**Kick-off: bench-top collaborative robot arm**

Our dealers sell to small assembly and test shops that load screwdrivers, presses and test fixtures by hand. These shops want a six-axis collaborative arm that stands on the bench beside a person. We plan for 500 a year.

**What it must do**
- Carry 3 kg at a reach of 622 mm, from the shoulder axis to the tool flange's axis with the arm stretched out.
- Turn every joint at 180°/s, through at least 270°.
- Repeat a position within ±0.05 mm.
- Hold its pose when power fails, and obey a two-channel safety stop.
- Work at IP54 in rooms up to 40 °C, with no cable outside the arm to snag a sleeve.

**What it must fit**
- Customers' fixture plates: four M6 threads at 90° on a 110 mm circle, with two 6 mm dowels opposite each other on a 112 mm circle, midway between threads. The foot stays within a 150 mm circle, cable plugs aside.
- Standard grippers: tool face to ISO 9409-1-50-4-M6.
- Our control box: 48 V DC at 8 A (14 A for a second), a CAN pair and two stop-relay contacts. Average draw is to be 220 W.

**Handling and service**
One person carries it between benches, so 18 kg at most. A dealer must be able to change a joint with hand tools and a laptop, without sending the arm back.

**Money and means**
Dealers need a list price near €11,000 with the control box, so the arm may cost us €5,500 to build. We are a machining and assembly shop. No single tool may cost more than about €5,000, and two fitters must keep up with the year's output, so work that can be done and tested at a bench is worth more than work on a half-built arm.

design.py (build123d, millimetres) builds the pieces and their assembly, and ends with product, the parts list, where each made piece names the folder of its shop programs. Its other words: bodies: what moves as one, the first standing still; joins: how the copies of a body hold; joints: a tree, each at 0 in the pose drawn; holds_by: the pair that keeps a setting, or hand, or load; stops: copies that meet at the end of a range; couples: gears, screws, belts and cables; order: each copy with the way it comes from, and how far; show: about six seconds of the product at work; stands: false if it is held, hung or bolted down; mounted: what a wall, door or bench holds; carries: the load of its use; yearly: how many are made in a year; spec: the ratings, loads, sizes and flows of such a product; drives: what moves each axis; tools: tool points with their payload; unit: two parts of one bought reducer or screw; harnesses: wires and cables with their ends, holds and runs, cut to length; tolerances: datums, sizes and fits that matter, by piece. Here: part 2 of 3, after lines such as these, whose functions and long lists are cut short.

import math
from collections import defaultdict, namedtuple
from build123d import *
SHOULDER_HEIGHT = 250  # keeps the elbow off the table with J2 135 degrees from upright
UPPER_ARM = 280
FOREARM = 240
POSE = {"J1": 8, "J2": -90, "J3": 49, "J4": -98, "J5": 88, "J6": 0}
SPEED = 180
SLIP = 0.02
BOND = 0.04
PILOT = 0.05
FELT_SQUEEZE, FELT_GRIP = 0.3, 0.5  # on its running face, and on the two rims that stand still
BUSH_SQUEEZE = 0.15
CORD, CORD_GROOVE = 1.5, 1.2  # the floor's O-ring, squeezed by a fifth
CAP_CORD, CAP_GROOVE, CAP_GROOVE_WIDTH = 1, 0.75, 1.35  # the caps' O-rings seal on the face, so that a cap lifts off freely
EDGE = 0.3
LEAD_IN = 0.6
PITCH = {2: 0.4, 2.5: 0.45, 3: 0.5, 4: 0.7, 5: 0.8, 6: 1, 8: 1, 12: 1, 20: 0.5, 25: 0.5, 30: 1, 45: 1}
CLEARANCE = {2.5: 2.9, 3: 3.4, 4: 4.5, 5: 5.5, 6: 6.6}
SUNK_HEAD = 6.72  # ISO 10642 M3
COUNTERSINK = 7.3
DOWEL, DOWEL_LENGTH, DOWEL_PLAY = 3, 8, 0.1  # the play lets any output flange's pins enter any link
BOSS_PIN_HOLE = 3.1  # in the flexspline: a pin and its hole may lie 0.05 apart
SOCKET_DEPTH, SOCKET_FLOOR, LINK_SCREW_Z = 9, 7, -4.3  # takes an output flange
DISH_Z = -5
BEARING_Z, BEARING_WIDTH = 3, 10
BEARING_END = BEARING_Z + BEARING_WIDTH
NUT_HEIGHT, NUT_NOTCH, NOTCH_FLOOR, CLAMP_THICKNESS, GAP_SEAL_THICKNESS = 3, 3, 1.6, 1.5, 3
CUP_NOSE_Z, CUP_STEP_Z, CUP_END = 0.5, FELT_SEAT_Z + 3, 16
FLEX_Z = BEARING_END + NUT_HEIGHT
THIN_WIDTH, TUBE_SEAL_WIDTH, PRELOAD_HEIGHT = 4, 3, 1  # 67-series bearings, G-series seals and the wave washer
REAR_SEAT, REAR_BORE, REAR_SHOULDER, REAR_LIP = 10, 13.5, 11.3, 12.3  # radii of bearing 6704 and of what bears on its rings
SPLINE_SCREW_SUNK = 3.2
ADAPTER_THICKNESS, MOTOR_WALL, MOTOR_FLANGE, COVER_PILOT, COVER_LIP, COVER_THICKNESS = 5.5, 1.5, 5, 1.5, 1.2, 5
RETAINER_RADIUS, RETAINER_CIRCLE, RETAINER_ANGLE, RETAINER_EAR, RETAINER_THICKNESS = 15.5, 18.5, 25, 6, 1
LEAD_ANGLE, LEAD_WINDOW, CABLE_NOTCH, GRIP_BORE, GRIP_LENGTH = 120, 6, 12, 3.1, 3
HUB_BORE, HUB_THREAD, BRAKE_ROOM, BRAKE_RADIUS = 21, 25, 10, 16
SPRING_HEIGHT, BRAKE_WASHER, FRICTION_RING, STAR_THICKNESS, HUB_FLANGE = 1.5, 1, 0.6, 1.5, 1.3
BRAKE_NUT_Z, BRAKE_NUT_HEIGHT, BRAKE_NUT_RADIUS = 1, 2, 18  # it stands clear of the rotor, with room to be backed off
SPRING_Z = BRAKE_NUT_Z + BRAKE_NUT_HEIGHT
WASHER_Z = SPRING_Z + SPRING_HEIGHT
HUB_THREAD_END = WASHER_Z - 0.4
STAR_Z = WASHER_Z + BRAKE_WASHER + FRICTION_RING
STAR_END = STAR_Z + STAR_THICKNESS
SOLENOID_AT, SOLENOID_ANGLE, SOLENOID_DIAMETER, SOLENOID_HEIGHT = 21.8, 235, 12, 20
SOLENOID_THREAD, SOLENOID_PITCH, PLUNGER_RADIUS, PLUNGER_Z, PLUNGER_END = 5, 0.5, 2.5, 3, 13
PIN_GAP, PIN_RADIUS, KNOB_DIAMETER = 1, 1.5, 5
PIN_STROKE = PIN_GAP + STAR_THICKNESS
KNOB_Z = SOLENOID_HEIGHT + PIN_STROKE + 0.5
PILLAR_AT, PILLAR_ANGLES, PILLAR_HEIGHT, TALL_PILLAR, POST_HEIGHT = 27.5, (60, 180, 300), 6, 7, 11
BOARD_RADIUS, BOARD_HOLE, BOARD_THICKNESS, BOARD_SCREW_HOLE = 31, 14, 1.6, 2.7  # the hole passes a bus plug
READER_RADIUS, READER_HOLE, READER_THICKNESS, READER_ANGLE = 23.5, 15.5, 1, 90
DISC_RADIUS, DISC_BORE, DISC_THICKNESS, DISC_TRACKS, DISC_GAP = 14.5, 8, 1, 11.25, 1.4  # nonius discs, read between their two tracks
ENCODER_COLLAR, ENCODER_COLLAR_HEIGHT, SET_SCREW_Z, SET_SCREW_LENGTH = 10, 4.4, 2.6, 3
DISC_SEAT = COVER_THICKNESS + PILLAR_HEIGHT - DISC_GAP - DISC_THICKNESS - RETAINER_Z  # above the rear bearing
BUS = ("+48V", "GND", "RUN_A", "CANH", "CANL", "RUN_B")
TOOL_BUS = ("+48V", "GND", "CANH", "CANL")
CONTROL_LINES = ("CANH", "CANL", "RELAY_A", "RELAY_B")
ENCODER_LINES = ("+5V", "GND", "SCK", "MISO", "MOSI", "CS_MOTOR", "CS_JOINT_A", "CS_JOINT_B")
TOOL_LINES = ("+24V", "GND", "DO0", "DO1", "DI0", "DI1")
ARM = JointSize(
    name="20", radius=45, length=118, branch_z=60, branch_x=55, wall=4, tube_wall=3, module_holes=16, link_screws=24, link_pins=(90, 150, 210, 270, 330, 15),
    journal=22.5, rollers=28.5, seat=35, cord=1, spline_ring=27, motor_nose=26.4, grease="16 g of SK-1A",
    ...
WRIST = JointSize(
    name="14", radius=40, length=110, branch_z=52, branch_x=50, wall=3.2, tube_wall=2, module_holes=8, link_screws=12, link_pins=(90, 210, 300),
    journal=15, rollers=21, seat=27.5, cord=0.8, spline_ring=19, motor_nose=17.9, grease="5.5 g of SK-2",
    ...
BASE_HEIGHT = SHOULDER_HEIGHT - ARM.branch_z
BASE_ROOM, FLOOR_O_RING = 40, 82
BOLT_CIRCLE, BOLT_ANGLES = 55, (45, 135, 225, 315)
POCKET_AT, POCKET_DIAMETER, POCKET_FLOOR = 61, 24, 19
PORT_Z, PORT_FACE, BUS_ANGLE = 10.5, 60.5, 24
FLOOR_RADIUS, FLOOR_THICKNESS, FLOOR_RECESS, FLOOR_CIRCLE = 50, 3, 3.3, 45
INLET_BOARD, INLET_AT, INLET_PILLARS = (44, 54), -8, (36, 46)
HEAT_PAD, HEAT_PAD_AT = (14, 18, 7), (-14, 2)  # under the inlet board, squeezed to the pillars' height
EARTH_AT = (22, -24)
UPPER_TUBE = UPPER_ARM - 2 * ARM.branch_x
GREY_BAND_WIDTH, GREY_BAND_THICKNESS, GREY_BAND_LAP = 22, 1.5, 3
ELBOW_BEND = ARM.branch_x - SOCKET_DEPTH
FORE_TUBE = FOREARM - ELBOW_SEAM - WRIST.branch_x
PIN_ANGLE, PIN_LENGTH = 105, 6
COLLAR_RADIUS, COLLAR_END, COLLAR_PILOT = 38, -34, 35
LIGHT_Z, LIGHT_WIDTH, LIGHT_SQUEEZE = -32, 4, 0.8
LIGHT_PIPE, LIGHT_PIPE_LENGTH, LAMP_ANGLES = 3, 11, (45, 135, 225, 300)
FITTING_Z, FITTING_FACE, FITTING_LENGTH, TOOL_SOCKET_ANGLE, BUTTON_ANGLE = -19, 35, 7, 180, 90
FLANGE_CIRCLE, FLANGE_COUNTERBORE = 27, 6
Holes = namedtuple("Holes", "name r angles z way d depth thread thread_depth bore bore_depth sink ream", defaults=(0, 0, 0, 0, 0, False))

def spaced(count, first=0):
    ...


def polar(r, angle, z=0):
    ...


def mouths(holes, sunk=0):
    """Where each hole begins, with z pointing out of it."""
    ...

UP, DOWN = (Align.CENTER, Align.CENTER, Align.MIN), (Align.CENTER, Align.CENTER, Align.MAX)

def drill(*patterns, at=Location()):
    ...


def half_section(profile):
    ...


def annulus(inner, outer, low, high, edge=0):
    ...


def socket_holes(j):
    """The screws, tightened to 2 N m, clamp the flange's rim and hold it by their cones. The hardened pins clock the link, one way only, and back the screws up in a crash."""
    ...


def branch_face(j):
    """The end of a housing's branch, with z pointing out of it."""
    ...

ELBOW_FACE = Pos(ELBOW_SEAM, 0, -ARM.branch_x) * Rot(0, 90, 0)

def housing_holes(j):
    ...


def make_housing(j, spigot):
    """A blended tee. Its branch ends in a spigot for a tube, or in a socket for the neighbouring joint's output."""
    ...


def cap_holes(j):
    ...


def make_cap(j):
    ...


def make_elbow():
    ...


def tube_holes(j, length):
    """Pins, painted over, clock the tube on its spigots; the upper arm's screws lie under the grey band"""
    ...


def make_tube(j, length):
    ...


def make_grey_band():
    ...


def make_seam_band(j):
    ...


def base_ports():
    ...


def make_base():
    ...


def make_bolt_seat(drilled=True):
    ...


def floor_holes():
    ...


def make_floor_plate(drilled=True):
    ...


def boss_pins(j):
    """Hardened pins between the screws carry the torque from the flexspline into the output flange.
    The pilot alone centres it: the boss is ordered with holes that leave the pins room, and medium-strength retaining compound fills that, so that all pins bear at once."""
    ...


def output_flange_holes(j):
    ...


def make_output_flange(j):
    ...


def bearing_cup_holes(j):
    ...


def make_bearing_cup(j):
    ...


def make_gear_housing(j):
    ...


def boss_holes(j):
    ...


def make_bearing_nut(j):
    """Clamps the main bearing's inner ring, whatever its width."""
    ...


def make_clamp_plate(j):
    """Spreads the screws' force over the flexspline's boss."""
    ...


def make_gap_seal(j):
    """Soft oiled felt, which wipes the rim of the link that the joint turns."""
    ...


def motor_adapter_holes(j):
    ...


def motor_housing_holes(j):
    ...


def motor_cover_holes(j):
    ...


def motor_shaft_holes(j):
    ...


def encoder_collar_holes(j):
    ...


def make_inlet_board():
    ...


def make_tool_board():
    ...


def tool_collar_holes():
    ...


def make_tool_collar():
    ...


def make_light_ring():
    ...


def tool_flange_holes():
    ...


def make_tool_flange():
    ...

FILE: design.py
# ================================================================ bought units
def make_circular_spline(j):
    with BuildPart() as ring:
        revolve(half_section(annulus(j.teeth + 0.05, j.spline - 0.01, 0, j.spline_width, 0.4)), Axis.Z)
        with PolarLocations(j.spline_circle, j.spline_screws):
            Hole(1.75)
    return ring.part


def make_flexspline(j):
    r, end = j.teeth - 0.15, j.cup_length + j.spline_width
    with BuildPart() as cup:
        revolve(half_section([(j.boss_bore, 0), (j.boss, 0), (j.boss, 1), (r - 0.3, 1, 1.8), (r - 0.3, j.cup_length - 0.6), (r, j.cup_length), (r, end), (r - 0.8, end),
                              (r - 0.8, 1.5, 1.5), (j.boss, 1.5), (j.boss, j.boss_thickness), (j.boss_bore, j.boss_thickness)]), Axis.Z)
        boss_holes(j)
        with Locations([polar(j.pin_circle, angle) for angle in boss_pins(j).angles]):
            Hole(BOSS_PIN_HOLE / 2)
    return cup.part


def wave_generator_holes(j):
    screws = motor_shaft_holes(j)[0]
    return Holes("screws", screws.r, screws.angles, 0, 1, CLEARANCE[2.5], j.spline_width, bore=5, bore_depth=j.shaft_z - j.spline_z - 4)


def make_wave_generator(j):
    bore, rim, balls, top, seat = j.tube + 0.75, j.teeth - 1.1, j.teeth - 3.2, j.spline_width - 0.3, j.shaft_z - j.spline_z
    with BuildPart() as plug:
        revolve(half_section([(bore, 0), (balls - 1, 0), (balls - 1, 3), (balls + 1, 3), (balls + 1, 0), (rim, 0, EDGE), (rim, top, EDGE), (j.front_seat + 0.01, top), (j.front_seat + 0.01, seat), (bore, seat)]), Axis.Z)
        with Locations((0, 0, 1)):
            with PolarLocations(balls, 23):
                Box(2.4, 2, 2, align=UP)  # bars of the thin bearing's cage
        drill(wave_generator_holes(j))
    return plug.part


def make_main_bearing_outer(j):
    r, middle = j.rollers + 0.25, BEARING_WIDTH / 2
    with BuildPart() as ring:
        revolve(half_section([(r, 0), (j.seat, 0, 0.5), (j.seat, BEARING_WIDTH, 0.5), (r, BEARING_WIDTH), (r, middle + 2.5), (r + 2.5, middle), (r, middle - 2.5)]), Axis.Z)
    return ring.part


def make_main_bearing_inner(j):
    r, middle = j.rollers - 0.25, BEARING_WIDTH / 2
    with BuildPart() as ring:
        revolve(half_section([(j.journal, 0, 0.5), (r, 0), (r, middle - 2.9), (r + 2.9, middle), (r, middle + 2.9), (r, BEARING_WIDTH), (j.journal, BEARING_WIDTH, 0.5)]), Axis.Z)
    return ring.part


def make_ball_bearing_outer(radius):
    r, middle = radius - 1.3, THIN_WIDTH / 2
    with BuildPart() as ring:
        revolve(half_section([(r, 0), (radius, 0, EDGE), (radius, THIN_WIDTH, EDGE), (r, THIN_WIDTH), (r, middle + 0.6), (r + 0.6, middle), (r, middle - 0.6)]), Axis.Z)
    return ring.part


def make_ball_bearing_inner(radius):
    r, middle = radius + 1.3, THIN_WIDTH / 2
    with BuildPart() as ring:
        revolve(half_section([(radius, 0, EDGE), (r, 0), (r, middle - 1.4), (r + 1.4, middle), (r, middle + 1.4), (r, THIN_WIDTH), (radius, THIN_WIDTH, EDGE)]), Axis.Z)
    return ring.part


def make_shaft_seal(shaft, bore, width):
    with BuildPart() as seal:
        revolve(half_section([(shaft, 0.6), (shaft + 0.5, 0.6), (shaft + 1, width - 1), (bore - 0.6, width - 1), (bore - 0.6, 0), (bore, 0),
                              (bore, width, EDGE), (shaft + 0.6, width), (shaft, 1.2)]), Axis.Z)
    return seal.part


def make_stator(j):
    with BuildPart() as stack:
        Cylinder(j.stator - SLIP, j.stack, align=UP)
        Hole(j.stator_bore)
        with PolarLocations(j.stator_bore, 18):
            Box(2.4, 1.2, j.stack, align=UP, mode=Mode.SUBTRACT)
    return stack.part


def make_windings(j):
    inner, outer = j.stator_bore + 1.3, j.stator - 1.8
    with BuildPart() as windings:
        for low, tip in ((-j.overhang, -j.overhang), (j.stack, j.stack + j.overhang)):
            revolve(half_section(annulus(inner, outer, low, low + j.overhang, 0.8)), Axis.Z)
            with Locations((0, 0, tip)):
                with PolarLocations((inner + outer) / 2, 18):
                    Box(outer - inner + 2, 0.9, 1.5 * j.overhang, mode=Mode.SUBTRACT)
    return windings.part


def make_rotor(j):
    with BuildPart() as rotor:
        Cylinder(j.stator_bore - 0.6, j.hub_z - j.rotor_z, align=UP)
        Hole(j.rotor_bore)
        with PolarLocations(j.stator_bore, 16):
            Box(5, 0.5, j.hub_z - j.rotor_z, align=UP, mode=Mode.SUBTRACT)
        chamfer(rotor.edges().filter_by(GeomType.CIRCLE).group_by(SortBy.RADIUS)[0], EDGE)
    return rotor.part


def make_wave_spring(inner, outer, thickness, height, waves=3):
    """At its fitted height."""
    def rim(r):
        return Edge.make_spline([polar(r, angle, (height - thickness) / 2 * (1 + math.cos(math.radians(waves * angle)))) for angle in spaced(12 * waves)], periodic=True)

    with BuildPart() as spring:
        extrude(Face.make_surface_from_curves(rim(inner), rim(outer)), amount=thickness, dir=(0, 0, 1))
    return spring.part


def make_solenoid():
    """Its 12 V coil gets 48 V for 0.1 s, which draws the pin with 1.5 N against the spring's 0.6 N, and then a fifth of that to hold it."""
    r, nose, guide, bore, stop = SOLENOID_DIAMETER / 2, SOLENOID_THREAD / 2, PIN_RADIUS + PILOT, PLUNGER_RADIUS + PILOT, PLUNGER_Z - PIN_STROKE
    with BuildPart() as case:
        revolve(half_section([(guide, -COVER_THICKNESS), (nose, -COVER_THICKNESS, EDGE), (nose, 0), (r, 0), (r, SOLENOID_HEIGHT, 0.5), (1 + PILOT, SOLENOID_HEIGHT),
                              (1 + PILOT, PLUNGER_END), (bore, PLUNGER_END), (bore, stop), (guide, stop)]), Axis.Z)
        with Locations((0, r, SOLENOID_HEIGHT), (0, -r, SOLENOID_HEIGHT)):
            Box(8, 2, 5, mode=Mode.SUBTRACT)  # spanner flats
    return case.part


def make_solenoid_pin():
    """With the cap off, its knob frees the brake without power."""
    tip, knob = STAR_END + PIN_GAP - BRAKE_ROOM - COVER_THICKNESS, KNOB_DIAMETER / 2
    with BuildPart() as pin:
        revolve(half_section([(0, tip), (PIN_RADIUS, tip, EDGE), (PIN_RADIUS, PLUNGER_Z), (PLUNGER_RADIUS, PLUNGER_Z), (PLUNGER_RADIUS, PLUNGER_END), (1, PLUNGER_END),
                              (1, KNOB_Z), (knob, KNOB_Z), (knob, KNOB_Z + 2, 0.5), (0, KNOB_Z + 2)]), Axis.Z)
    return pin.part


def make_encoder_disc():
    with BuildPart() as disc:
        Cylinder(DISC_RADIUS, DISC_THICKNESS, align=UP)
        Hole(DISC_BORE)
    return disc.part


def make_cable_bush(hole, bore, length):
    """A flanged rubber bush: a wide one guards the wires, a slit narrow one grips them."""
    with BuildPart() as bush:
        revolve(half_section([(bore, -length), (hole + BUSH_SQUEEZE, -length, EDGE), (hole + BUSH_SQUEEZE, 0), (hole + 0.7, 0), (hole + 0.7, 0.8), (bore, 0.8, LEAD_IN)]), Axis.Z)
    return bush.part


def make_board_grip():
    """A slit grommet that grips the wires in the drive board."""
    groove, rim, low = BOARD_HOLE / 2 + BUSH_SQUEEZE, BOARD_HOLE / 2 + 0.7, -BOARD_THICKNESS
    with BuildPart() as grommet:
        revolve(half_section([(GRIP_BORE / 2, low - 0.6, LEAD_IN), (rim, low - 0.6, EDGE), (rim, low), (groove, low), (groove, 0), (rim, 0), (rim, 0.8), (GRIP_BORE / 2, 0.8, LEAD_IN)]), Axis.Z)
    return grommet.part


def make_o_ring(bore, cord):
    with BuildPart() as ring:
        Torus((bore + cord) / 2, cord / 2)
    return ring.part


def make_heat_pad():
    """Leads the heat of the two stop switches from the inlet board into the floor plate."""
    with BuildPart() as pad:
        Box(*HEAT_PAD)
    return pad.part


def make_light_pipe():
    with BuildPart() as pipe:
        Cylinder(LIGHT_PIPE / 2 - BOND, LIGHT_PIPE_LENGTH, align=DOWN)
    return pipe.part


def make_pillar(height):
    with BuildPart() as pillar:
        with BuildSketch():
            RegularPolygon(2.25, 6, major_radius=False, rotation=30)
        extrude(amount=height)
        Cylinder(1.25, 3, align=DOWN)
        with Locations((0, 0, height)):
            Cylinder(1.25, 4.5, align=DOWN, mode=Mode.SUBTRACT)
    return pillar.part


def make_panel_socket(thread, head, height, pins):
    """A round socket that screws into the wall and comes with its leads."""
    with BuildPart() as socket:
        revolve(half_section([(0, -FITTING_LENGTH), (thread / 2, -FITTING_LENGTH, 0.5), (thread / 2, 0), (head / 2, 0), (head / 2, height, 0.6), (thread / 2, height), (thread / 2, 1), (thread / 2 - 1.2, 1),
                              (thread / 2 - 1.2, height - 0.5), (0, height - 0.5)]), Axis.Z)
        with Locations((0, 0, height)):
            with PolarLocations(thread / 4.6, pins):
                Cylinder(thread / 20, 5, align=DOWN, mode=Mode.SUBTRACT)
            with Locations(polar(thread / 2 - 1.2, 180 / pins)):
                Cylinder(0.5, height - 1, align=DOWN, mode=Mode.SUBTRACT)  # keyway
    return socket.part


def make_button_body():
    with BuildPart() as body:
        revolve(half_section([(0, -FITTING_LENGTH), (4, -FITTING_LENGTH, 0.5), (4, 0), (6, 0), (6, 3, 0.6), (4, 3), (4, 2), (4.6, 2), (4.6, 1), (0, 1)]), Axis.Z)
    return body.part


def make_button_cap():
    with BuildPart() as cap:
        revolve(half_section([(0, 1), (4.5, 1), (4.5, 2), (3.9, 2), (3.9, 3.3, -0.8), (0, 3.3)]), Axis.Z)
    return cap.part


def make_screw(thread, length):
    """ISO 4762"""
    head, key = {2.5: (4.5, 2), 3: (5.5, 2.5), 4: (7, 3), 5: (8.5, 4)}[thread]
    with BuildPart() as screw:
        revolve(half_section([(0, -length), (thread / 2, -length, 0.12 * thread), (thread / 2, 0), (head / 2, 0), (head / 2, thread, 0.25), (0, thread)]), Axis.Z)
        with BuildSketch(Plane.XY.offset(thread)):
            RegularPolygon(key / 2, 6, major_radius=False)
        extrude(amount=-0.55 * thread, mode=Mode.SUBTRACT)
    return screw.part


def make_sunk_screw(length):
    """ISO 10642 M3"""
    with BuildPart() as screw:
        revolve(half_section([(0, -length), (1.5, -length, EDGE), (1.5, 1.5 - SUNK_HEAD / 2), (SUNK_HEAD / 2, 0), (0, 0)]), Axis.Z)
        with BuildSketch():
            RegularPolygon(1, 6, major_radius=False)
        extrude(amount=-1.3, mode=Mode.SUBTRACT)
    return screw.part


def make_set_screw():
    """ISO 4026 M2"""
    with BuildPart() as screw:
        revolve(half_section([(0, -SET_SCREW_LENGTH), (1, -SET_SCREW_LENGTH, 0.25), (1, 0), (0, 0)]), Axis.Z)
        with BuildSketch():
            RegularPolygon(0.45, 6, major_radius=False)
        extrude(amount=-1.2, mode=Mode.SUBTRACT)
    return screw.part


def make_dowel(length):
    """ISO 2338 and ISO 8734"""
    with BuildPart() as pin:
        Cylinder(DOWEL / 2, length, align=UP)
        chamfer(pin.edges().filter_by(GeomType.CIRCLE), EDGE)
    return pin.part


# ================================================================ where the links stand
def frame(origin, z, x):
    return Location(Plane(origin, x_dir=x, z_dir=z))


BASE = Rot(0, 0, -POSE["J1"])
AT_SHOULDER = Pos(0, 0, SHOULDER_HEIGHT) * Rot(0, POSE["J2"] + 90, 0)
AT_ELBOW = AT_SHOULDER * Pos(0, 0, UPPER_ARM) * Rot(0, POSE["J3"], 0)
WRIST_OFFSET = WRIST.branch_z + WRIST.branch_x
AT_WRIST = AT_ELBOW * Pos(0, -WRIST_OFFSET, FOREARM) * Rot(0, POSE["J4"] + 90, 0)
AT_HAND = AT_WRIST * Pos(0, 0, WRIST_OFFSET) * Rot(0, 0, POSE["J5"])
CASE = {"J1": frame((0, 0, BASE_HEIGHT), (0, 0, 1), (0, -1, 0)),
        "J2": AT_SHOULDER * frame((0, -ARM.branch_x, 0), (0, -1, 0), (0, 0, 1)),
        "J3": AT_SHOULDER * frame((0, -ARM.branch_x, UPPER_ARM), (0, -1, 0), (0, 0, -1)),
        "J4": AT_ELBOW * frame((0, -WRIST.branch_z, FOREARM), (0, 1, 0), (0, 0, -1)),
        "J5": AT_WRIST * frame((0, 0, WRIST.branch_z), (0, 0, -1), (0, 1, 0)),
        "J6": AT_HAND * frame((0, -WRIST.branch_z, 0), (0, 1, 0), (0, 0, -1))}
OUTPUT = {"J1": BASE * Pos(0, 0, BASE_HEIGHT),
          "J2": CASE["J1"] * branch_face(ARM),
          "J3": AT_ELBOW * frame((0, -ARM.branch_x, 0), (0, -1, 0), (0, 0, 1)),
          "J4": CASE["J5"] * branch_face(WRIST),
          "J5": CASE["J6"] * branch_face(WRIST),
          "J6": CASE["J6"] * Rot(0, 0, POSE["J6"])}
SIZE = {"J1": ARM, "J2": ARM, "J3": ARM, "J4": WRIST, "J5": WRIST, "J6": WRIST}
LINKS = ["base", "shoulder", "upper arm", "forearm", "wrist 1", "wrist 2", "tool end"]
CASE_LINK = dict(zip(SIZE, ("shoulder", "upper arm", "upper arm", "forearm", "wrist 1", "wrist 2")))
OUTPUT_LINK = dict(zip(SIZE, ("base", "shoulder", "forearm", "wrist 1", "wrist 2", "tool end")))
SENSE = dict(zip(SIZE, (1, -1, -1, 1, -1, 1)))  # a positive turn, about the joint's own z
FLOOR = BASE * Pos(0, 0, FLOOR_RECESS - FLOOR_THICKNESS)
INLET = FLOOR * Pos(INLET_AT, 0, FLOOR_THICKNESS + PILLAR_HEIGHT)
TOOL = OUTPUT["J6"]
SUNK = (COUNTERSINK - SUNK_HEAD) / 2

# ================================================================ copies, joins and the order of assembly
# Screws and pillars go in with medium threadlocker; the earth screw has a toothed lug instead.
# The gears' screws are of class 12.9. On dry faces the flexspline's hold 124 and 41 N m by friction, and its pins 190 and 70 N m more.
# Each gear's grease goes on teeth, wave generator and the inside of the cup before the motor closes the chamber; a film of it holds the O-rings in their recesses.
places, bodies, joins, part_of = defaultdict(list), defaultdict(list, {link: [] for link in LINKS}), [], defaultdict(dict)


def point(at, *xyz):
    return list((at * Pos(*xyz)).position)


def heading(at, *xyz):
    return list((at * Pos(*xyz)).position - at.position)


def place(piece, body, *where):
    """Enters a copy at each place, and gives their names."""
    names = [f"{piece}-{len(places[piece]) + k + 1}" for k in range(len(where))]
    places[piece] += where
    bodies[body] += names
    return names


def join(first, second, how):
    joins.extend([copy, second[0], how] for copy in first)


def put(names, at, way, travel=130):
    return {"put": names, "from": heading(at, 0, 0, way), "travel": travel}


def aside(group, steps, at, way, travel=130):
    return [{"group": group, "steps": steps}, put(["@" + group], at, way, travel)]


def fasten(piece, body, at, holes, sunk=0):
    """The steps that put a screw, pillar or pin in each of these holes."""
    where = [at * mouth for mouth in mouths(holes, sunk)]
    if holes.way:
        return [put(place(piece, body, *where), where[0], 1, 45)]
    return [put(place(piece, body, mouth), mouth, 1, 30) for mouth in where]


def dowel(piece, body, at, holes, sunk, host):
    steps = fasten(piece, body, at, holes, sunk)
    join(steps[0]["put"], host, "press")
    return steps


def joint_module(axis):
    """Places one joint module, and gives the steps that build it on the bench."""
    j, at, out, own = SIZE[axis], CASE[axis], OUTPUT[axis], part_of[axis]
    case, output, rotor = CASE_LINK[axis], OUTPUT_LINK[axis], f"{axis} rotor"

    def fit(piece, body, z=0, sized=True):
        own[piece] = place(f"{piece} {j.name}" if sized else piece, body, (out if body == output else at) * Pos(0, 0, z))
        return own[piece]

    def front(names):
        return put(names, at, -1)

    def rear(names):
        return put(names, at, 1)

    cover_screws, motor_screws, retainer_screws, pillars, post, solenoid, _ = motor_cover_holes(j)
    flex_screws, link_pins, _, flex_pins = output_flange_holes(j)
    cover, collar, window = at * Pos(0, 0, j.cover_z), at * Pos(0, 0, j.disc_z), at * mouths(motor_housing_holes(j)[2])[0]
    own["Solenoid"] = place("Brake solenoid", case, cover * mouths(solenoid)[0]) + place("Brake pin", f"{axis} brake pin", cover * mouths(solenoid)[0])
    own["Tie post"] = place("Tie post", case, cover * mouths(post)[0])
    own["Cable tube"] = place(f"Cable tube {j.name}", output, at)
    own["Cable grip"] = place(f"Cable grip {j.name}", output, out * Pos(0, 0, DISH_Z) * Rot(180, 0, 0))
    own["Lead grommet"] = place("Lead grommet", case, window)
    own["Encoder collar"], own["Joint disc"] = place(f"Encoder collar {j.name}", output, collar), place("Encoder disc", output, collar)
    brake = [{"put": fit("Brake hub", rotor, j.hub_z, False)}, front(fit("Friction ring", rotor, j.hub_z + STAR_END, False)), front(fit("Brake star", f"{axis} brake star", j.hub_z + STAR_Z, False)),
             front(fit("Friction ring", rotor, j.hub_z + STAR_Z - FRICTION_RING, False)), front(fit("Keyed washer", rotor, j.hub_z + WASHER_Z, False)),
             front(fit("Brake spring", rotor, j.hub_z + SPRING_Z)), front(fit("Brake nut", rotor, j.hub_z + BRAKE_NUT_Z, False))]
    spindle = [{"put": fit("Motor shaft", rotor)}, front(fit("Tube seal", rotor, j.shaft_z)), rear(fit("Rotor", rotor, j.rotor_z)), *aside(f"{axis} brake", brake, at, 1),
               front(fit("Front bearing outer ring", case, j.front_z) + fit("Front bearing inner ring", rotor, j.front_z))]
    motor = [
        {"put": fit("Motor housing", case)}, {"put": fit("Motor O-ring", case, j.nose_ring_z), "in_place": "opened"}, front(fit("Shaft seal", case, j.seal_z)), rear(fit("Preload washer", case, j.preload_z)),
        rear(fit("Stator", case, j.stack_z) + fit("Windings", case, j.stack_z)), put(own["Lead grommet"], window, 1, 20), *aside(f"{axis} spindle", spindle, at, 1),
        rear(fit("Motor cover", case, j.cover_z)), *fasten("Screw M2.5x8", case, cover, cover_screws),
        rear(fit("Rear bearing outer ring", case, j.rear_z, False) + fit("Rear bearing inner ring", rotor, j.rear_z, False)),
        rear(fit("Bearing retainer", case, j.retainer_z, False)), *fasten("Screw M2.5x5", case, cover, retainer_screws, j.deck - j.retainer_z - RETAINER_THICKNESS),
        rear(fit("Encoder nut", rotor, j.retainer_z, False)), rear(fit("Encoder disc", rotor, j.retainer_z + DISC_SEAT, False)), rear(own["Solenoid"]),
        front(fit("Wave generator", rotor, j.spline_z)), *fasten("Screw M2.5x8", rotor, at * Pos(0, 0, j.spline_z), wave_generator_holes(j), wave_generator_holes(j).bore_depth)]
    pins = dowel("Hardened pin", output, out, flex_pins, flex_pins.depth, fit("Output flange", output))
    output_side = [
        {"put": fit("Bearing cup", case)}, rear(fit("Main bearing outer ring", case, BEARING_Z) + fit("Main bearing inner ring", output, BEARING_Z)),
        front(own["Output flange"]), rear(fit("Bearing nut", output, BEARING_END)), *pins,
        rear(fit("Flexspline", output, FLEX_Z)), rear(fit("Clamp plate", output, FLEX_Z + j.boss_thickness)),
        *fasten(f"Screw M{j.boss_thread}x{j.boss_screw_length}", output, out, flex_screws, -j.boss_thickness - CLAMP_THICKNESS), rear(own["Cable tube"])]
    steps = [
        {"put": fit("Gear housing", case)}, rear(fit("Spline O-ring", case, j.spline_z - j.gland / 2)), rear(fit("Circular spline", case, j.spline_z)),
        rear(fit("Spline O-ring", case, j.motor_z + j.gland / 2)), rear(fit("Motor adapter", case)),
        *fasten(f"Screw M3x{j.spline_screw_length}", case, at, motor_adapter_holes(j)[0], SPLINE_SCREW_SUNK), front(fit("Bearing O-ring", case, BEARING_END + j.gland / 2)),
        *aside(f"{axis} output", output_side, at, -1), *fasten("Screw M3x14", case, at, bearing_cup_holes(j)[1], CUP_STEP_Z - CUP_NOSE_Z),
        *dowel("Hardened pin", output, out, link_pins, link_pins.depth, own["Output flange"]),
        *aside(f"{axis} motor", motor, at, 1), *fasten(f"Screw M3x{j.motor_screw_length}", case, cover, motor_screws, j.motor_screw_sunk),
        *fasten("Pillar", case, cover, pillars), rear(own["Tie post"]), rear(fit("Encoder board", case, j.reader_z, False)),
        *aside(f"{axis} joint disc", [{"put": own["Encoder collar"]}, front(own["Joint disc"])], at, 1),
        *fasten("Set screw", output, collar, encoder_collar_holes(j)[0], ENCODER_COLLAR - j.tube - SET_SCREW_LENGTH),
        *fasten("Tall pillar", case, cover, pillars, -PILLAR_HEIGHT - READER_THICKNESS), rear(fit("Drive board", case, j.board_z, False)),
        *fasten("Screw M2.5x5", case, cover, pillars, j.deck - j.board_z - BOARD_THICKNESS), rear(fit("Board grip", case, j.board_z + BOARD_THICKNESS, False)), front(own["Cable grip"])]
    # Glue is retaining compound on the round seats, pins and discs, and threadlocker on the bearing and encoder nuts
    for first, second, how in (
            ("Shaft seal", "Motor housing", "press"), ("Front bearing inner ring", "Motor shaft", "press"), ("Rear bearing inner ring", "Motor shaft", "press"),
            ("Stator", "Motor housing", "glue"), ("Rotor", "Motor shaft", "glue"), ("Brake hub", "Motor shaft", "glue"),
            ("Bearing nut", "Output flange", "glue"), ("Encoder nut", "Motor shaft", "glue"),
            ("Encoder disc", "Encoder nut", "glue"), ("Joint disc", "Encoder collar", "glue"), ("Tube seal", "Motor shaft", "press"), ("Lead grommet", "Motor housing", "press"),
            ("Cable tube", "Output flange", "press"), ("Board grip", "Drive board", "press"), ("Cable grip", "Cable tube", "press")):
        join(own[first], own[second], how)
    join(pins[0]["put"], own["Flexspline"], "glue")
    return steps


def housed_joint(axis, housing):
    """The steps that screw a joint module into its housing."""
    j, at, link, own = SIZE[axis], CASE[axis], CASE_LINK[axis], part_of[axis]
    own["Housing"], seal = place(housing, link, at), place(f"Gap seal {j.name}", link, at * Pos(0, 0, -FELT_SQUEEZE))
    steps = [{"put": own["Housing"]}, *dowel("Dowel", link, at, housing_holes(j)[1], DOWEL_LENGTH / 2, own["Housing"]), *aside(f"{axis} module", joint_module(axis), at, -1),
             *fasten("Screw M3x20", link, at, bearing_cup_holes(j)[0], CUP_STEP_Z - CUP_NOSE_Z), put(seal, at, -1, 30)]
    join(seal, own["Bearing cup"], "press")  # the felt is only pushed over the nose, and the next link shuts it in
    return steps


def link_screws(axis, socket):
    """The steps that screw a link to a joint's output and stretch the band over the heads."""
    j, at, link = SIZE[axis], OUTPUT[axis], OUTPUT_LINK[axis]
    band = part_of[axis]["Band"] = place(f"Seam band {j.name}", link, at * Pos(0, 0, -SOCKET_DEPTH))
    join(band, socket, "press")
    return [*fasten("Sunk screw M3x12", link, at, socket_holes(j)[0], SUNK), {"put": band, "in_place": "opened"}]


def cross_pin(j, link, at, length, end, host):
    return dowel("Cross pin", link, at, tube_holes(j, length)[end], PIN_LENGTH + 0.1, host)


def cap_steps(axis):
    j, link = SIZE[axis], CASE_LINK[axis]
    at = CASE[axis] * Pos(0, 0, j.end)
    return [put(place(f"Cap O-ring {j.name}", link, at * Pos(0, 0, -CAP_GROOVE / 2)), at, 1, 20), put(place(f"Cap {j.name}", link, at), at, 1, 40),
            *fasten("Screw M3x10", link, at, cap_holes(j)[0], cap_holes(j)[0].bore_depth)]


def base_steps():
    power, bus = base_ports()
    return [{"put": place("Base", "base", BASE)}, *fasten("Power inlet", "base", BASE, power, power.bore_depth), *fasten("Bus socket", "base", BASE, bus, bus.bore_depth),
            put(place("Bolt seat", "base", *[BASE * Rot(0, 0, angle) * Pos(BOLT_CIRCLE, 0, POCKET_FLOOR) for angle in BOLT_ANGLES]), BASE, 1, 70)]


def floor_steps():
    floor_screws, earth, *pillars = floor_holes()
    plate, pad = place("Floor plate", "base", FLOOR), place("Thermal pad", "base", INLET * Pos(*HEAT_PAD_AT, -PILLAR_HEIGHT / 2))
    join(pad, plate, "glue")  # by its own adhesive face
    floor = [{"put": plate}, *[step for hole in pillars for step in fasten("Pillar", "base", FLOOR, hole)], put(pad, BASE, 1, 30), put(place("Inlet board", "base", INLET), BASE, 1, 30),
             *[step for hole in pillars for step in fasten("Screw M2.5x5", "base", FLOOR, hole, -PILLAR_HEIGHT - BOARD_THICKNESS)], *fasten("Earth screw", "base", FLOOR, earth, -0.8)]
    return [put(place("Floor O-ring", "base", BASE * Pos(0, 0, FLOOR_RECESS + CORD_GROOVE / 2)), BASE, -1, 20), *aside("floor", floor, BASE, -1, 40), *fasten("Sunk screw M3x8", "base", FLOOR, floor_screws, SUNK)]


def collar_steps():
    socket, button = (TOOL * mouth for mouth in mouths(tool_collar_holes()[1], COLLAR_RADIUS - FITTING_FACE))
    collar, (pipes, pin) = place("Tool collar", "tool end", TOOL), tool_collar_holes()[2:]
    lights = fasten("Light pipe", "tool end", TOOL, pipes, 0.1)
    join([step["put"][0] for step in lights], collar, "glue")
    return [{"put": collar}, *lights, *dowel("Dowel", "tool end", TOOL, pin, pin.depth, collar), put(place("Tool socket", "tool end", socket), socket, 1, 30),
            put(place("Guide button", "tool end", button) + place("Guide button cap", "tool end", button), button, 1, 30)]


def flange_steps():
    flange_screws, pillars = tool_flange_holes()[:2]
    flange = [{"put": place("Tool flange", "tool end", TOOL)}, *fasten("Pillar", "tool end", TOOL, pillars), put(place("Tool board", "tool end", TOOL * Pos(0, 0, COLLAR_END + PILLAR_HEIGHT)), TOOL, 1, 30),
              *fasten("Screw M2.5x5", "tool end", TOOL, pillars, -PILLAR_HEIGHT - BOARD_THICKNESS)]
    return [put(place("Light ring", "tool end", TOOL * Pos(0, 0, LIGHT_Z - LIGHT_SQUEEZE / 2)), TOOL, -1, 30), *aside("flange", flange, TOOL, -1, 40),
            *fasten("Screw M3x14", "tool end", TOOL, flange_screws, FLANGE_COUNTERBORE)]


UPPER_TUBE_AT, FORE_TUBE_AT = CASE["J2"] * branch_face(ARM), OUTPUT["J3"] * ELBOW_FACE
order = [
    *base_steps(),
    *aside("shoulder", housed_joint("J1", "Shoulder housing"), CASE["J1"], 1, 40), *link_screws("J1", ["Base-1"]),
    *aside("upper arm", [*housed_joint("J2", "Arm housing"), put(place("Upper arm tube", "upper arm", UPPER_TUBE_AT), UPPER_TUBE_AT, 1, 40),
                         *cross_pin(ARM, "upper arm", UPPER_TUBE_AT, UPPER_TUBE, 0, ["Arm housing-1"])], CASE["J2"], 1, 40), *link_screws("J2", ["Shoulder housing-1"]),
    *aside("elbow drive", housed_joint("J3", "Arm housing"), UPPER_TUBE_AT, 1, 40), *cross_pin(ARM, "upper arm", UPPER_TUBE_AT, UPPER_TUBE, 1, ["Arm housing-2"]),
    *fasten("Sunk screw M3x8", "upper arm", UPPER_TUBE_AT, tube_holes(ARM, UPPER_TUBE)[2], SUNK),
    {"put": place("Grey band", "upper arm", UPPER_TUBE_AT * Pos(0, 0, UPPER_TUBE + GREY_BAND_LAP - GREY_BAND_WIDTH)), "in_place": "opened"},
    *aside("forearm", [*housed_joint("J4", "Forearm housing"), put(place("Forearm tube", "forearm", FORE_TUBE_AT), FORE_TUBE_AT, -1, 40),
                       *cross_pin(WRIST, "forearm", FORE_TUBE_AT, FORE_TUBE, 1, ["Forearm housing-1"]), put(place("Elbow", "forearm", OUTPUT["J3"]), FORE_TUBE_AT, -1, 40),
                       *cross_pin(WRIST, "forearm", FORE_TUBE_AT, FORE_TUBE, 0, ["Elbow-1"])], CASE["J3"], -1, 40), *link_screws("J3", ["Elbow-1"]),
    *aside("wrist 1", housed_joint("J5", "Wrist housing"), CASE["J4"], -1, 40), *link_screws("J4", ["Wrist housing-1"]),
    *aside("wrist 2", housed_joint("J6", "Wrist housing"), CASE["J5"], -1, 40), *link_screws("J5", ["Wrist housing-2"]),
    *aside("tool end", collar_steps(), TOOL, -1, 40), *link_screws("J6", ["Tool collar-1"]), *flange_steps(), *floor_steps(),
    *[step for axis in SIZE for step in cap_steps(axis)]]
join(["Arm housing-1"], ["Upper arm tube-1"], "glue")
join(["Elbow-1", "Forearm housing-1"], ["Forearm tube-1"], "glue")
join(["Grey band-1"], ["Upper arm tube-1"], "press")
join([f"Bolt seat-{k + 1}" for k in range(len(BOLT_ANGLES))], ["Base-1"], "glue")

# ================================================================ wiring
# 48 V, 8 A: from the control box through the power inlet and the inlet board's slow 8 A fuse and two stop switches, then from drive board to drive board and on to the tool board, with the CAN pair beside it.
# One large joint draws 5.7 A at its rated torque and full speed; the controller plans its moves for 8 A in all, and 14 A for a second. Wire bears 11.7 A and contacts 8.5 A.
# 5 V and 3.3 V, 0.27 A: made on each drive board for its encoder board and controller. 3.3 V, and 24 V, 0.6 A for the tool socket: made on the tool board.
# Each motor hangs on the bridge of its own drive board (J5), each brake solenoid on its brake switches (J4), and both encoders of a joint on its SPI port (J3).
# The guide button and the tool's two inputs and two outputs go to the tool board. Earth goes from the inlet to the floor plate's screw.
# RELAY_A and RELAY_B, 48 V, 10 mA: from the two delayed contacts of the stop button's safety relay in the control box, through the bus socket and a fuse each.
# The button has the drives brake, and then the contacts open. Either alone opens its own stop switch, which leaves nothing live in the arm; so a gripper must hold without power.
# Each also goes on through a diode, as RUN_A and RUN_B, to shut all bridges and drop all brake pins at once, without software.
# At each start the controller closes one contact at a time, and goes on only if no drive answers.
# A chopper behind the switches burns braking energy from 55 V, also when they are open; if it stays on for 0.5 s, it opens them.
# The bus lies loose in the cable tubes, gripped at both ends with the joint at the middle of its range.
# The lamps on the inlet and drive boards are for service, with the cover off.
BUS_WIRES = {net: f"AWG{gauge} {colour} flex PTFE" for net, gauge, colour in (("+48V", 18, "red"), ("GND", 18, "black"), ("RUN_A", 26, "white"), ("RUN_B", 26, "blue"))}
CAN_PAIR = {"kind": "2x0.05 twisted pair flex PTFE torsion robot cable, 120 ohm", "d": 1.1}  # two cores of 0.55 with a lay of 15, and no jacket
CAN_COLOURS = {"CANH": "yellow", "CANL": "green"}
BUS_AMPS, CONTACT_AMPS, LINE_AMPS = 8, 8.5, {"RUN_A": 0.01, "RUN_B": 0.01, "CANH": 0.05, "CANL": 0.05}  # Micro-Fit contacts for AWG18
SIGNAL_COLOURS = ("red", "black", "yellow", "green", "blue", "white", "grey", "violet")
ENCODER_AMPS, BRAKE_AMPS = 0.2, 0.15
TWIST_SLACK = 4
POWER_WIRE = "AWG18 {} PTFE".format
Leg = namedtuple("Leg", "end via holds")  # from a plug to its last hold


def socket_end(board, ref, **more):
    return {"board": board, "ref": ref, **more}


def lead_end(copy, at, pitch):
    """Leads that leave along the z of at."""
    return {"on": copy, "by": "lead", "at": point(at, 0, 0, 0), "out": heading(at, 0, 0, 1), "row": heading(at, 0, 1, 0), "pitch": pitch}


def points(at, *places):
    return [point(at, *xyz) for xyz in places]


def straight_wires(nets, kinds, amps):
    return [[net, f"a.{pin}", f"b.{pin}", kind, load] for pin, (net, kind, load) in enumerate(zip(nets, kinds, amps), 1)]


def lead(name, after, first, second, way, wires, cover):
    return {"name": name, "after": after, "ends": {"a": first, "b": second}, "runs": [{"via": ["a", *way, "b"], "cover": cover}], "wires": wires}


def joint_leads(axis):
    j, at, own = SIZE[axis], CASE[axis], part_of[axis]
    board = own["Drive board"][0]

    def outward(r, angle, z):
        return at * Rot(0, 0, angle) * Pos(r, 0, z) * Rot(0, 90, 0)

    return [
        lead(f"{axis} motor", board, lead_end(own["Windings"][0], outward(j.stator - 1.8, LEAD_ANGLE, j.lead_z), 1.4),
             socket_end(board, "J5", out=heading(at, 0, 1, 0), amps=CONTACT_AMPS, fitted_in_place=True),
             [48, *points(at, polar(j.motor_wall + 2, LEAD_ANGLE, j.lead_z), polar(j.motor_wall + 5, LEAD_ANGLE, j.lead_z + 5), polar(j.motor_wall + 2.5, LEAD_ANGLE, j.deck), polar(28.5, LEAD_ANGLE, j.board_z))],
             straight_wires("WVU", [f"AWG{20 if j is ARM else 22} {colour} PTFE" for colour in ("red", "green", "yellow")], [j.amps] * 3), "twisted"),
        lead(f"{axis} brake", board, lead_end(own["Solenoid"][0], outward(SOLENOID_AT + SOLENOID_DIAMETER / 2, SOLENOID_ANGLE, j.deck + 5), 1), socket_end(board, "J4"),
             [42, *points(at, polar(29, SOLENOID_ANGLE + 7, j.board_z), polar(27.5, SOLENOID_ANGLE + 19, j.board_z + 10))],
             straight_wires(("BRAKE_48V", "BRAKE"), ("AWG28 red PTFE", "AWG28 blue PTFE"), [BRAKE_AMPS] * 2), "twisted"),
        lead(f"{axis} encoder", board, socket_end(own["Encoder board"][0], "J1"), socket_end(board, "J3"), [28, point(at, polar(29.5, READER_ANGLE, j.board_z + 1))],
             straight_wires(ENCODER_LINES, [f"AWG30 {colour} PTFE" for colour in SIGNAL_COLOURS], [ENCODER_AMPS] * 2 + [0.01] * 6), "twisted")]


def bus_end(axis, ref, **more):
    return socket_end(part_of[axis]["Drive board"][0], ref, out=heading(CASE[axis], 1, 0, 0), amps=CONTACT_AMPS, keyed="both bus sockets of a board are wired alike", **more)


def through_shaft(axis):
    """From a drive board down the cable tube, where the wires twist between two grips. It is threaded, pinned and tested on the bench, and stays with its module."""
    j, at = SIZE[axis], CASE[axis]
    grips = {grip: {"by": part_of[axis][grip][0], "at": point(at, 0, 0, z), "along": heading(at, 0, 0, 1), "after": part_of[axis][grip][0]}
             for grip, z in (("Board grip", j.board_z + 1), ("Cable grip", DISH_Z + 1))}
    return Leg(bus_end(axis, "J1", fitted_in_place=True), [38, *points(at, (18, 9, j.board_z + 7), (8, 3, j.board_z + 10)), "Board grip", round(j.board_z - DISH_Z + TWIST_SLACK), "Cable grip"], grips)


def past_motor(axis):
    """From a drive board over its rim to the tie on the motor cover's post; fitted on the bench."""
    j, at = SIZE[axis], CASE[axis]
    tie = {"tie": part_of[axis]["Tie post"][0], "at": point(at, j.post_at + 5, 0, j.deck + 8.5), "along": heading(at, 0, 0, 1)}
    return Leg(bus_end(axis, "J2"), [36, *points(at, (22, -11, j.board_z + 7), (j.post_at + 5, -2, j.board_z + 3)), "tie"], {"tie": tie})


def beside_motor(axis):
    j = SIZE[axis]
    return point(CASE[axis], j.motor_wall + 3, 0, j.motor_end - MOTOR_FLANGE)


def taped(name, tube, at, x, z, after=None):
    return {name: {"by": "tape", "on": tube, "at": point(at, x, 0, z), "along": heading(at, 0, 0, 1), "after": after or tube}}


def plug_pair(first, second, host, at, **more):
    """Where two links part. Both halves reach out of the open seam; they lie along the z of at, and the first one's wires leave toward -z."""
    return [{"on": host, "by": "Micro-Fit 2x3", "amps": CONTACT_AMPS, "at": point(at, 0, 0, 0), "out": heading(at, 0, 0, way), "row": heading(at, 0, 1, 0), "mates": f"{mate}.b", **more}
            for way, mate in ((-1, second), (1, first))]


def bus(name, axis, amps, first, way, end, holds={}, nets=BUS):
    return {"name": name, "after": part_of[axis]["Drive board"][0], "ends": {"a": first.end, "b": end}, "holds": {**first.holds, **holds}, "runs": [["a", *first.via, *way, "b"]],
            "wires": [[net, f"a.{BUS.index(net) + 1}", f"b.{pin}", BUS_WIRES[net], LINE_AMPS.get(net, amps)] for pin, net in enumerate(nets, 1) if net in BUS_WIRES],
            "cables": [{**CAN_PAIR, "from": "a", "to": "b", "cores": [[net, str(BUS.index(net) + 1), str(nets.index(net) + 1), colour, LINE_AMPS[net]] for net, colour in CAN_COLOURS.items()]}]}


def branch_bus(turning, host, amps, rests_on):
    """The plug pair and its slack lie in the branch of the host's housing, behind the output flange of the turning joint."""
    j, names = SIZE[host], (f"{turning} shaft", f"{host} branch")
    room, r = CASE[host] * branch_face(j) * Pos(0, 0, -SOCKET_DEPTH - 5), j.passage - 4
    ends = plug_pair(*names, rests_on, room * Pos(10, 0, 0) * Rot(90, 0, 0))
    return [bus(names[0], turning, amps, through_shaft(turning), [70, *points(room, (-8, 2, -1), (-13, 11, 2), (0, r, 2))], ends[0]),
            bus(names[1], host, amps, past_motor(host), [j.branch_x + 55, beside_motor(host), *points(room, (-4, -6, -6), (-3, -13, -5), (-13, -10, 3), (0, -r, 3))], ends[1])]


def upper_arm_bus(amps):
    wall, names = 3 - ARM.spigot, ("J2 branch", "J3 branch")
    ends = plug_pair(*names, "Upper arm tube-1", UPPER_TUBE_AT * Pos(wall + 3, 0, UPPER_TUBE - 40), after="@elbow drive")
    return [bus(names[0], "J2", amps, past_motor("J2"), [145, beside_motor("J2"), "tape", 140, *points(UPPER_TUBE_AT, (-25, -22, 125), (0, -30, 115), (-18, -18, 98))], ends[0],
                taped("tape", "Upper arm tube-1", UPPER_TUBE_AT, wall, UPPER_TUBE - 75)),
            bus(names[1], "J3", amps, past_motor("J3"), [150, beside_motor("J3"), *points(UPPER_TUBE_AT, (5, -15, UPPER_TUBE - 2), (-10, 22, UPPER_TUBE - 12))], ends[1])]


def forearm_bus(amps):
    def in_elbow(angle):
        """On the elbow's side wall, with z along the bend and x into the wall."""
        return OUTPUT["J3"] * Pos(ELBOW_BEND, 0, -SOCKET_DEPTH) * Rot(0, 180 - angle, 0) * Pos(ELBOW_BEND, WRIST.branch - WRIST.wall, 0) * Rot(0, 0, 90)

    wall, names = 3 - WRIST.spigot, ("J3 shaft", "J4 branch")
    ends = plug_pair(*names, "Elbow-1", in_elbow(45) * Pos(-8, 0, 0))
    holds = {**taped("tape", "Forearm tube-1", FORE_TUBE_AT, wall, FORE_TUBE - 80), **taped("elbow tape", "Elbow-1", in_elbow(85), 3 - 2 * (WRIST.branch - WRIST.wall), 0)}
    return [bus(names[0], "J3", amps, through_shaft("J3"), [75, *points(OUTPUT["J3"], (-10, 0, -24), (-15, 18, -24))], ends[0]),
            bus(names[1], "J4", amps, past_motor("J4"), [145, beside_motor("J4"), "tape", 100, "elbow tape", 140, *points(OUTPUT["J3"], (10, -20, -55), (30, 0, -70), (50, 20, -62))], ends[1], holds)]


def panel_end(copy, at, holes, which, pitch):
    return lead_end(copy, at * mouths(holes, holes.bore_depth + FITTING_LENGTH)[which] * Rot(0, 180, 0), pitch)


harnesses = [
    *[harness for axis in SIZE for harness in joint_leads(axis)],
    bus("J1 shaft", "J1", BUS_AMPS, through_shaft("J1"), [130, "tape", 110, *points(BASE, (-18, 12, 54), (-10, -14, 44))], socket_end("Inlet board-1", "J3", amps=CONTACT_AMPS),
        taped("tape", "Base-1", BASE, 2.5 - BASE_ROOM, 70, part_of["J1"]["Band"][0])),
    *branch_bus("J2", "J1", BUS_AMPS, "Output flange 20-2"), *upper_arm_bus(BUS_AMPS), *forearm_bus(4.5), *branch_bus("J4", "J5", 3.2, "Wrist housing-1"), *branch_bus("J5", "J6", 1.8, "Wrist housing-2"),
    bus("J6 shaft", "J6", 0.4, through_shaft("J6"), [80, *points(TOOL, (-3, 9, -13), (8, 18, -13), (20, 3, -16), (18, -8, -20))], socket_end("Tool board-1", "J1", out=heading(TOOL, 1, 0, 0)), nets=TOOL_BUS),
    {"name": "Power", "after": "Power inlet-1",
     "ends": {"a": panel_end("Power inlet-1", BASE, base_ports()[0], 0, 2), "b": socket_end("Inlet board-1", "J1", out=heading(BASE, 1, 0, 0), amps=CONTACT_AMPS),
              "earth": {"on": "Earth screw-1", "by": "ring M3", "at": point(FLOOR, *EARTH_AT, FLOOR_THICKNESS), "out": heading(FLOOR, polar(1, 205)), "row": [0, 0, 1]}},
     "runs": [{"via": ["a", 75, *points(BASE, (40, 0, 12), (30, -5, 34)), "b"], "cover": "twisted"}, ["a", 115, *points(BASE, (40, -2, 11), (22, -22, 28), (0, -33, 18)), "earth"]],
     "wires": [*straight_wires(("+48V_IN", "GND"), map(POWER_WIRE, ("red", "black")), [BUS_AMPS] * 2), ["PE", "a.3", "earth.1", POWER_WIRE("green-yellow")]]},
    lead("Controller bus", "Bus socket-1", panel_end("Bus socket-1", BASE, base_ports()[1], 0, 1.2), socket_end("Inlet board-1", "J2"), [75, *points(BASE, polar(40, BUS_ANGLE, 12), (27, 14, 35))],
         straight_wires(CONTROL_LINES, [f"AWG26 {colour} PTFE" for colour in ("yellow", "green", "white", "blue")], [LINE_AMPS[net] for net in ("CANH", "CANL", "RUN_A", "RUN_B")]), "twisted"),
    lead("Tool socket", "Tool socket-1", panel_end("Tool socket-1", TOOL, tool_collar_holes()[1], 0, 0.9), socket_end("Tool board-1", "J2", fitted_in_place=True),
         [70, *points(TOOL, (-18, 0, -17), (-6, 0, -18), (-1, 6, -21), (1, 14, -21), (10, 16, -21))],
         straight_wires(TOOL_LINES, [f"AWG28 {colour} PTFE" for colour in SIGNAL_COLOURS], (0.6, 0.6, 0.1, 0.1, 0.01, 0.01)), "twisted"),
    lead("Guide button", "Guide button-1", panel_end("Guide button-1", TOOL, tool_collar_holes()[1], 1, 1.5), socket_end("Tool board-1", "J3"),
         [65, *points(TOOL, (-3, 19, -15), (-13, 11, -12), (-17, -3, -12), (-14, -7, -19))], straight_wires(("BUTTON", "GND"), ("AWG28 white PTFE", "AWG28 black PTFE"), [0.01] * 2), "twisted")]


# ================================================================ list of pieces
def made(name, material, finish, **more):
    return {name: {"folder": name.lower().replace(" ", "_"), "material": material, "finish": finish, **more}}


def bought(name, sold_as, material, finish, grams, **more):
    return {name: {"bought": sold_as, "material": material, "finish": finish, "grams": grams, **more}}


def thread(male, d, start, end, pitch=None):
    return {"male": male, "d": d, "pitch": pitch or PITCH[d], "from": [0, 0, start], "to": [0, 0, end]}


def standoff(name, height, grams):
    return bought(name, f"male-female hexagon standoff M2.5 x {height} + 3, 4.5 across flats", "brass", "brass", grams, threads=[thread(True, 2.5, 0, -3), thread(False, 2.5, height, height - 4.5)])


WHITE, BAR, HARD_BAR, CAST = "white paint", "aluminium 6061-T6", "aluminium 7075-T6", "aluminium A356"


def joint_pieces(j):
    def of(arm, wrist):
        return arm if j is ARM else wrist

    n = j.name
    gear = f"strain wave reducer, high-torque cup set {n} with hollow wave generator, {j.ratio} to 1, {j.rated} N m, {j.peak} at starts, {of(191, 70)} at emergency stops, with {j.grease} grease"
    motor = f"frameless torque motor {2 * j.stator} x {j.stack}, 48 V, {of(0.8, 0.25)} N m, {SPEED * j.ratio // 6} rpm"
    main = f"sealed crossed roller bearing {2 * j.journal:g} x {2 * j.seat:g} x {BEARING_WIDTH}"
    front = f"ball bearing {of(6706, 6705)}-2RS, {2 * j.front_seat:g} x {2 * j.front_bore:g} x {THIN_WIDTH}"
    flange = of(("steel C45", "blackened steel"), (HARD_BAR, "aluminium"))
    return {**made(f"Cap {n}", BAR, WHITE), **made(f"Seam band {n}", "silicone", "white plastic"), **made(f"Gap seal {n}", "felt", "dark grey felt"),
            **made(f"Output flange {n}", *flange, threads=[thread(True, 2 * j.journal, FLEX_Z, BEARING_END - 1.5)]),
            **made(f"Bearing nut {n}", "steel C45", "blackened steel", threads=[thread(False, 2 * j.journal, 0, NUT_HEIGHT)]),
            **made(f"Bearing cup {n}", HARD_BAR, "aluminium"), **made(f"Gear housing {n}", HARD_BAR, "aluminium"), **made(f"Clamp plate {n}", "spring steel", "steel"),
            **made(f"Cable tube {n}", "alloy steel 42CrMo4", "steel"), **made(f"Encoder collar {n}", BAR, "aluminium"),
            **made(f"Motor adapter {n}", HARD_BAR, "aluminium"), **made(f"Motor housing {n}", BAR, "aluminium"), **made(f"Motor cover {n}", BAR, "aluminium"),
            **made(f"Motor shaft {n}", "alloy steel 42CrMo4", "steel", threads=[thread(True, 2 * REAR_SEAT, j.shaft_end, j.retainer_z - 0.4)]),
            **bought(f"Circular spline {n}", gear, "cast iron", "grey steel", of(95, 42)), **bought(f"Flexspline {n}", gear, "alloy steel", "bright steel", of(50, 20)),
            **bought(f"Wave generator {n}", gear, "bearing steel", "bright steel", of(78, 25)),
            **bought(f"Stator {n}", motor, "laminated silicon steel, wound", "steel", of(160, 58)), **bought(f"Windings {n}", motor, "copper, potted", "copper", of(37, 25)),
            **bought(f"Rotor {n}", motor, "steel ring with neodymium magnets", "nickel", of(65, 27)),
            **bought(f"Main bearing outer ring {n}", main, "bearing steel", "ground steel", of(90, 70)), **bought(f"Main bearing inner ring {n}", main, "bearing steel", "ground steel", of(80, 50)),
            **bought(f"Front bearing outer ring {n}", front, "bearing steel", "ground steel", of(4, 3.5)), **bought(f"Front bearing inner ring {n}", front, "bearing steel", "ground steel", of(4, 3.5)),
            **bought(f"Shaft seal {n}", f"rotary shaft seal G {2 * j.front_seat:g} x {2 * j.front_bore:g} x {THIN_WIDTH}", "rubber NBR", "black rubber", of(2, 1.6)),
            **bought(f"Tube seal {n}", f"rotary shaft seal G {2 * j.tube:g} x {2 * j.tube_seal:g} x {TUBE_SEAL_WIDTH}", "rubber NBR", "black rubber", of(0.5, 0.4)),
            **bought(f"Brake spring {n}", f"wave spring washer {HUB_THREAD} x {2 * BRAKE_RADIUS} x {of(0.5, 0.3)}, three waves, free height {of(2.35, 2.6)}, {of(105, 30)} N at {SPRING_HEIGHT}", "spring steel", "bright steel", of(1.2, 0.7), flexible=True),
            **bought(f"Preload washer {n}", f"wave spring washer for bearing {of(6706, 6705)}, free height 2.5, 20 N at {PRELOAD_HEIGHT}", "spring steel", "bright steel", 0.3, flexible=True),
            **bought(f"Cable grip {n}", f"slit rubber strain relief bush for a bore of {2 * j.tube_bore:g}", "rubber NBR", "black rubber", 0.4),
            **{f"{name} O-ring {n}": {"bought": f"ORING {2 * r:g}x{j.cord}"} for name, r in (("Bearing", j.bearing_ring), ("Spline", j.spline_ring), ("Motor", j.nose_ring))},
            f"Cap O-ring {n}": {"bought": f"ORING {j.o_ring:g}x{CAP_CORD}"}}


REAR_BEARING, BUTTON = "ball bearing 6704-2RS, 20 x 27 x 4", "sealed panel push button 8 mm, momentary, with leads"
SOLENOID = f"tubular pull solenoid {SOLENOID_DIAMETER} x {SOLENOID_HEIGHT}, 12 V 2 W, 32 W for 0.1 s, with return spring of 0.6 to 0.9 N and hand release, stroke {PIN_STROKE}"
pieces = {
    **made("Base", BAR, WHITE), **made("Bolt seat", "mild steel S235", "blackened steel"), **made("Floor plate", "galvanised steel DX51D", "zinc steel"),
    **made("Shoulder housing", CAST, WHITE), **made("Arm housing", CAST, WHITE), **made("Elbow", CAST, WHITE), **made("Forearm housing", CAST, WHITE), **made("Wrist housing", CAST, WHITE),
    **made("Upper arm tube", BAR, WHITE), **made("Forearm tube", BAR, WHITE), **made("Grey band", "rubber EPDM", "#55585a plastic"),
    **made("Tool collar", BAR, "aluminium"), **made("Tool flange", HARD_BAR, "#606264 anodised aluminium"), **made("Light ring", "silicone", "#d5e2dc plastic"),
    **joint_pieces(ARM), **joint_pieces(WRIST),
    **made("Brake hub", "free-cutting steel 11SMnPb30", "steel", threads=[thread(True, HUB_THREAD, 0, HUB_THREAD_END)]),
    **made("Brake nut", "free-cutting steel 11SMnPb30", "steel", threads=[thread(False, HUB_THREAD, 0, BRAKE_NUT_HEIGHT)]),
    **made("Brake star", "spring steel", "steel"), **made("Friction ring", "phosphor bronze", "bronze"), **made("Keyed washer", "spring steel", "steel"),
    **made("Bearing retainer", "spring steel", "steel"), **made("Encoder nut", "free-cutting steel 11SMnPb30", "blackened steel", threads=[thread(False, 2 * REAR_SEAT, 0, DISC_SEAT)]),
    **made("Drive board", "FR4", "green"), **made("Encoder board", "FR4", "green"), **made("Inlet board", "FR4", "green"), **made("Tool board", "FR4", "green"),
    **bought("Rear bearing outer ring", REAR_BEARING, "bearing steel", "ground steel", 3), **bought("Rear bearing inner ring", REAR_BEARING, "bearing steel", "ground steel", 3),
    **bought("Brake solenoid", SOLENOID, "steel, copper", "zinc steel", 13, threads=[thread(True, SOLENOID_THREAD, 0, -COVER_THICKNESS, SOLENOID_PITCH)]), **bought("Brake pin", SOLENOID, "hardened steel", "steel", 2.6),
    **bought("Encoder disc", f"nonius encoder disc {2 * DISC_RADIUS:g} x {2 * DISC_BORE} x {DISC_THICKNESS}, master track of 32 pole pairs of 1.28 outside, nonius track of 31 inside", "bonded ferrite on steel", "black", 2.6),
    **standoff("Pillar", PILLAR_HEIGHT, 0.8), **standoff("Tall pillar", TALL_PILLAR, 0.9), **standoff("Tie post", POST_HEIGHT, 1.5),
    **bought("Power inlet", "sealed M12 power panel connector with leads, 2 poles and earth, 63 V 12 A", "brass, PA66", "black plastic", 12, threads=[thread(True, 12, 0, -FITTING_LENGTH)]),
    **bought("Bus socket", "sealed M8 panel socket with leads, 4 poles, 60 V 3 A", "brass, PA66", "black plastic", 6, threads=[thread(True, 8, 0, -FITTING_LENGTH)]),
    **bought("Tool socket", "sealed M8 panel socket with leads, 6 poles, 30 V 1.5 A", "brass, PA66", "black plastic", 6, threads=[thread(True, 8, 0, -FITTING_LENGTH)]),
    **bought("Guide button", BUTTON, "stainless steel", "stainless steel", 4, threads=[thread(True, 8, 0, -FITTING_LENGTH)]), **bought("Guide button cap", BUTTON, "stainless steel", "stainless steel", 1),
    **{f"Screw {size}": {"bought": f"ISO4762 {size}", "finish": "blackened steel"} for size in ("M2.5x5", "M2.5x8", "M3x10", "M3x14", "M3x16", "M3x20", "M3x35", "M3x40", "M4x12", "M5x14")},
    **{f"Sunk screw {size}": {"bought": f"ISO10642 {size}"} for size in ("M3x8", "M3x12")},
    **bought("Hardened pin", f"hardened dowel pin ISO 8734 {DOWEL} x {DOWEL_LENGTH}", "hardened steel", "ground steel", 0.4), "Set screw": {"bought": f"ISO4026 M2x{SET_SCREW_LENGTH}"},
    **bought("Board grip", f"slit rubber grommet for a hole of {BOARD_HOLE}", "rubber NBR", "black rubber", 0.6),
    **bought("Thermal pad", "soft insulating thermal gap pad {} x {} x {}, 6 W/mK, self-adhesive on one face".format(*HEAT_PAD), "silicone", "grey rubber", 5.5),
    **bought("Lead grommet", f"rubber cable bush for a bore of {LEAD_WINDOW}", "rubber NBR", "black rubber", 0.1),
    **bought("Light pipe", f"clear light pipe {LIGHT_PIPE} x {LIGHT_PIPE_LENGTH}", "acrylic", "clear", 0.1), "Floor O-ring": {"bought": f"ORING {FLOOR_O_RING}x{CORD}"},
    "Earth screw": {"bought": "ISO4762 M3x4"}, "Dowel": {"bought": f"ISO2338 {DOWEL}x{DOWEL_LENGTH}"}, "Cross pin": {"bought": f"ISO2338 {DOWEL}x{PIN_LENGTH}", "finish": WHITE}}


def copies(name, part):
    return [at * part for at in places[name]]


if __name__ == "__main__":
    assembly = Compound(children=[
        *copies("Base", make_base()),  # Base
        *copies("Bolt seat", make_bolt_seat()),  # Bolt seat
        *copies("Floor plate", make_floor_plate()),  # Floor plate
        *copies("Floor O-ring", make_o_ring(FLOOR_O_RING, CORD)),  # Floor O-ring
        *copies("Inlet board", make_inlet_board()),  # Inlet board
        *copies("Thermal pad", make_heat_pad()),  # Thermal pad
        *copies("Power inlet", make_panel_socket(12, 15.5, 5, 3)),  # Power inlet
        *copies("Bus socket", make_panel_socket(8, 10.5, 5, len(CONTROL_LINES))),  # Bus socket
        *copies("Shoulder housing", make_housing(ARM, spigot=False)),  # Shoulder housing
        *copies("Arm housing", make_housing(ARM, spigot=True)),  # Arm housing
        *copies("Upper arm tube", make_tube(ARM, UPPER_TUBE)),  # Upper arm tube
        *copies("Grey band", make_grey_band()),  # Grey band
        *copies("Elbow", make_elbow()),  # Elbow
        *copies("Forearm tube", make_tube(WRIST, FORE_TUBE)),  # Forearm tube
        *copies("Forearm housing", make_housing(WRIST, spigot=True)),  # Forearm housing
        *copies("Wrist housing", make_housing(WRIST, spigot=False)),  # Wrist housing
        *copies("Tool collar", make_tool_collar()),  # Tool collar
        *copies("Light ring", make_light_ring()),  # Light ring
        *copies("Light pipe", make_light_pipe()),  # Light pipe
        *copies("Tool flange", make_tool_flange()),  # Tool flange
        *copies("Tool board", make_tool_board()),  # Tool board
        *copies("Tool socket", make_panel_socket(8, 11.5, 4, 6)),  # Tool socket
        *copies("Guide button", make_button_body()),  # Guide button
        *copies("Guide button cap", make_button_cap()),  # Guide button cap
        *copies("Cap 20", make_cap(ARM)),  # Cap 20
        *copies("Seam band 20", make_seam_band(ARM)),  # Seam band 20
        *copies("Gap seal 20", make_gap_seal(ARM)),  # Gap seal 20
        *copies("Output flange 20", make_output_flange(ARM)),  # Output flange 20
        *copies("Bearing cup 20", make_bearing_cup(ARM)),  # Bearing cup 20
        *copies("Gear housing 20", make_gear_housing(ARM)),  # Gear housing 20
        *copies("Bearing nut 20", make_bearing_nut(ARM)),  # Bearing nut 20
        *copies("Clamp plate 20", make_clamp_plate(ARM)),  # Clamp plate 20
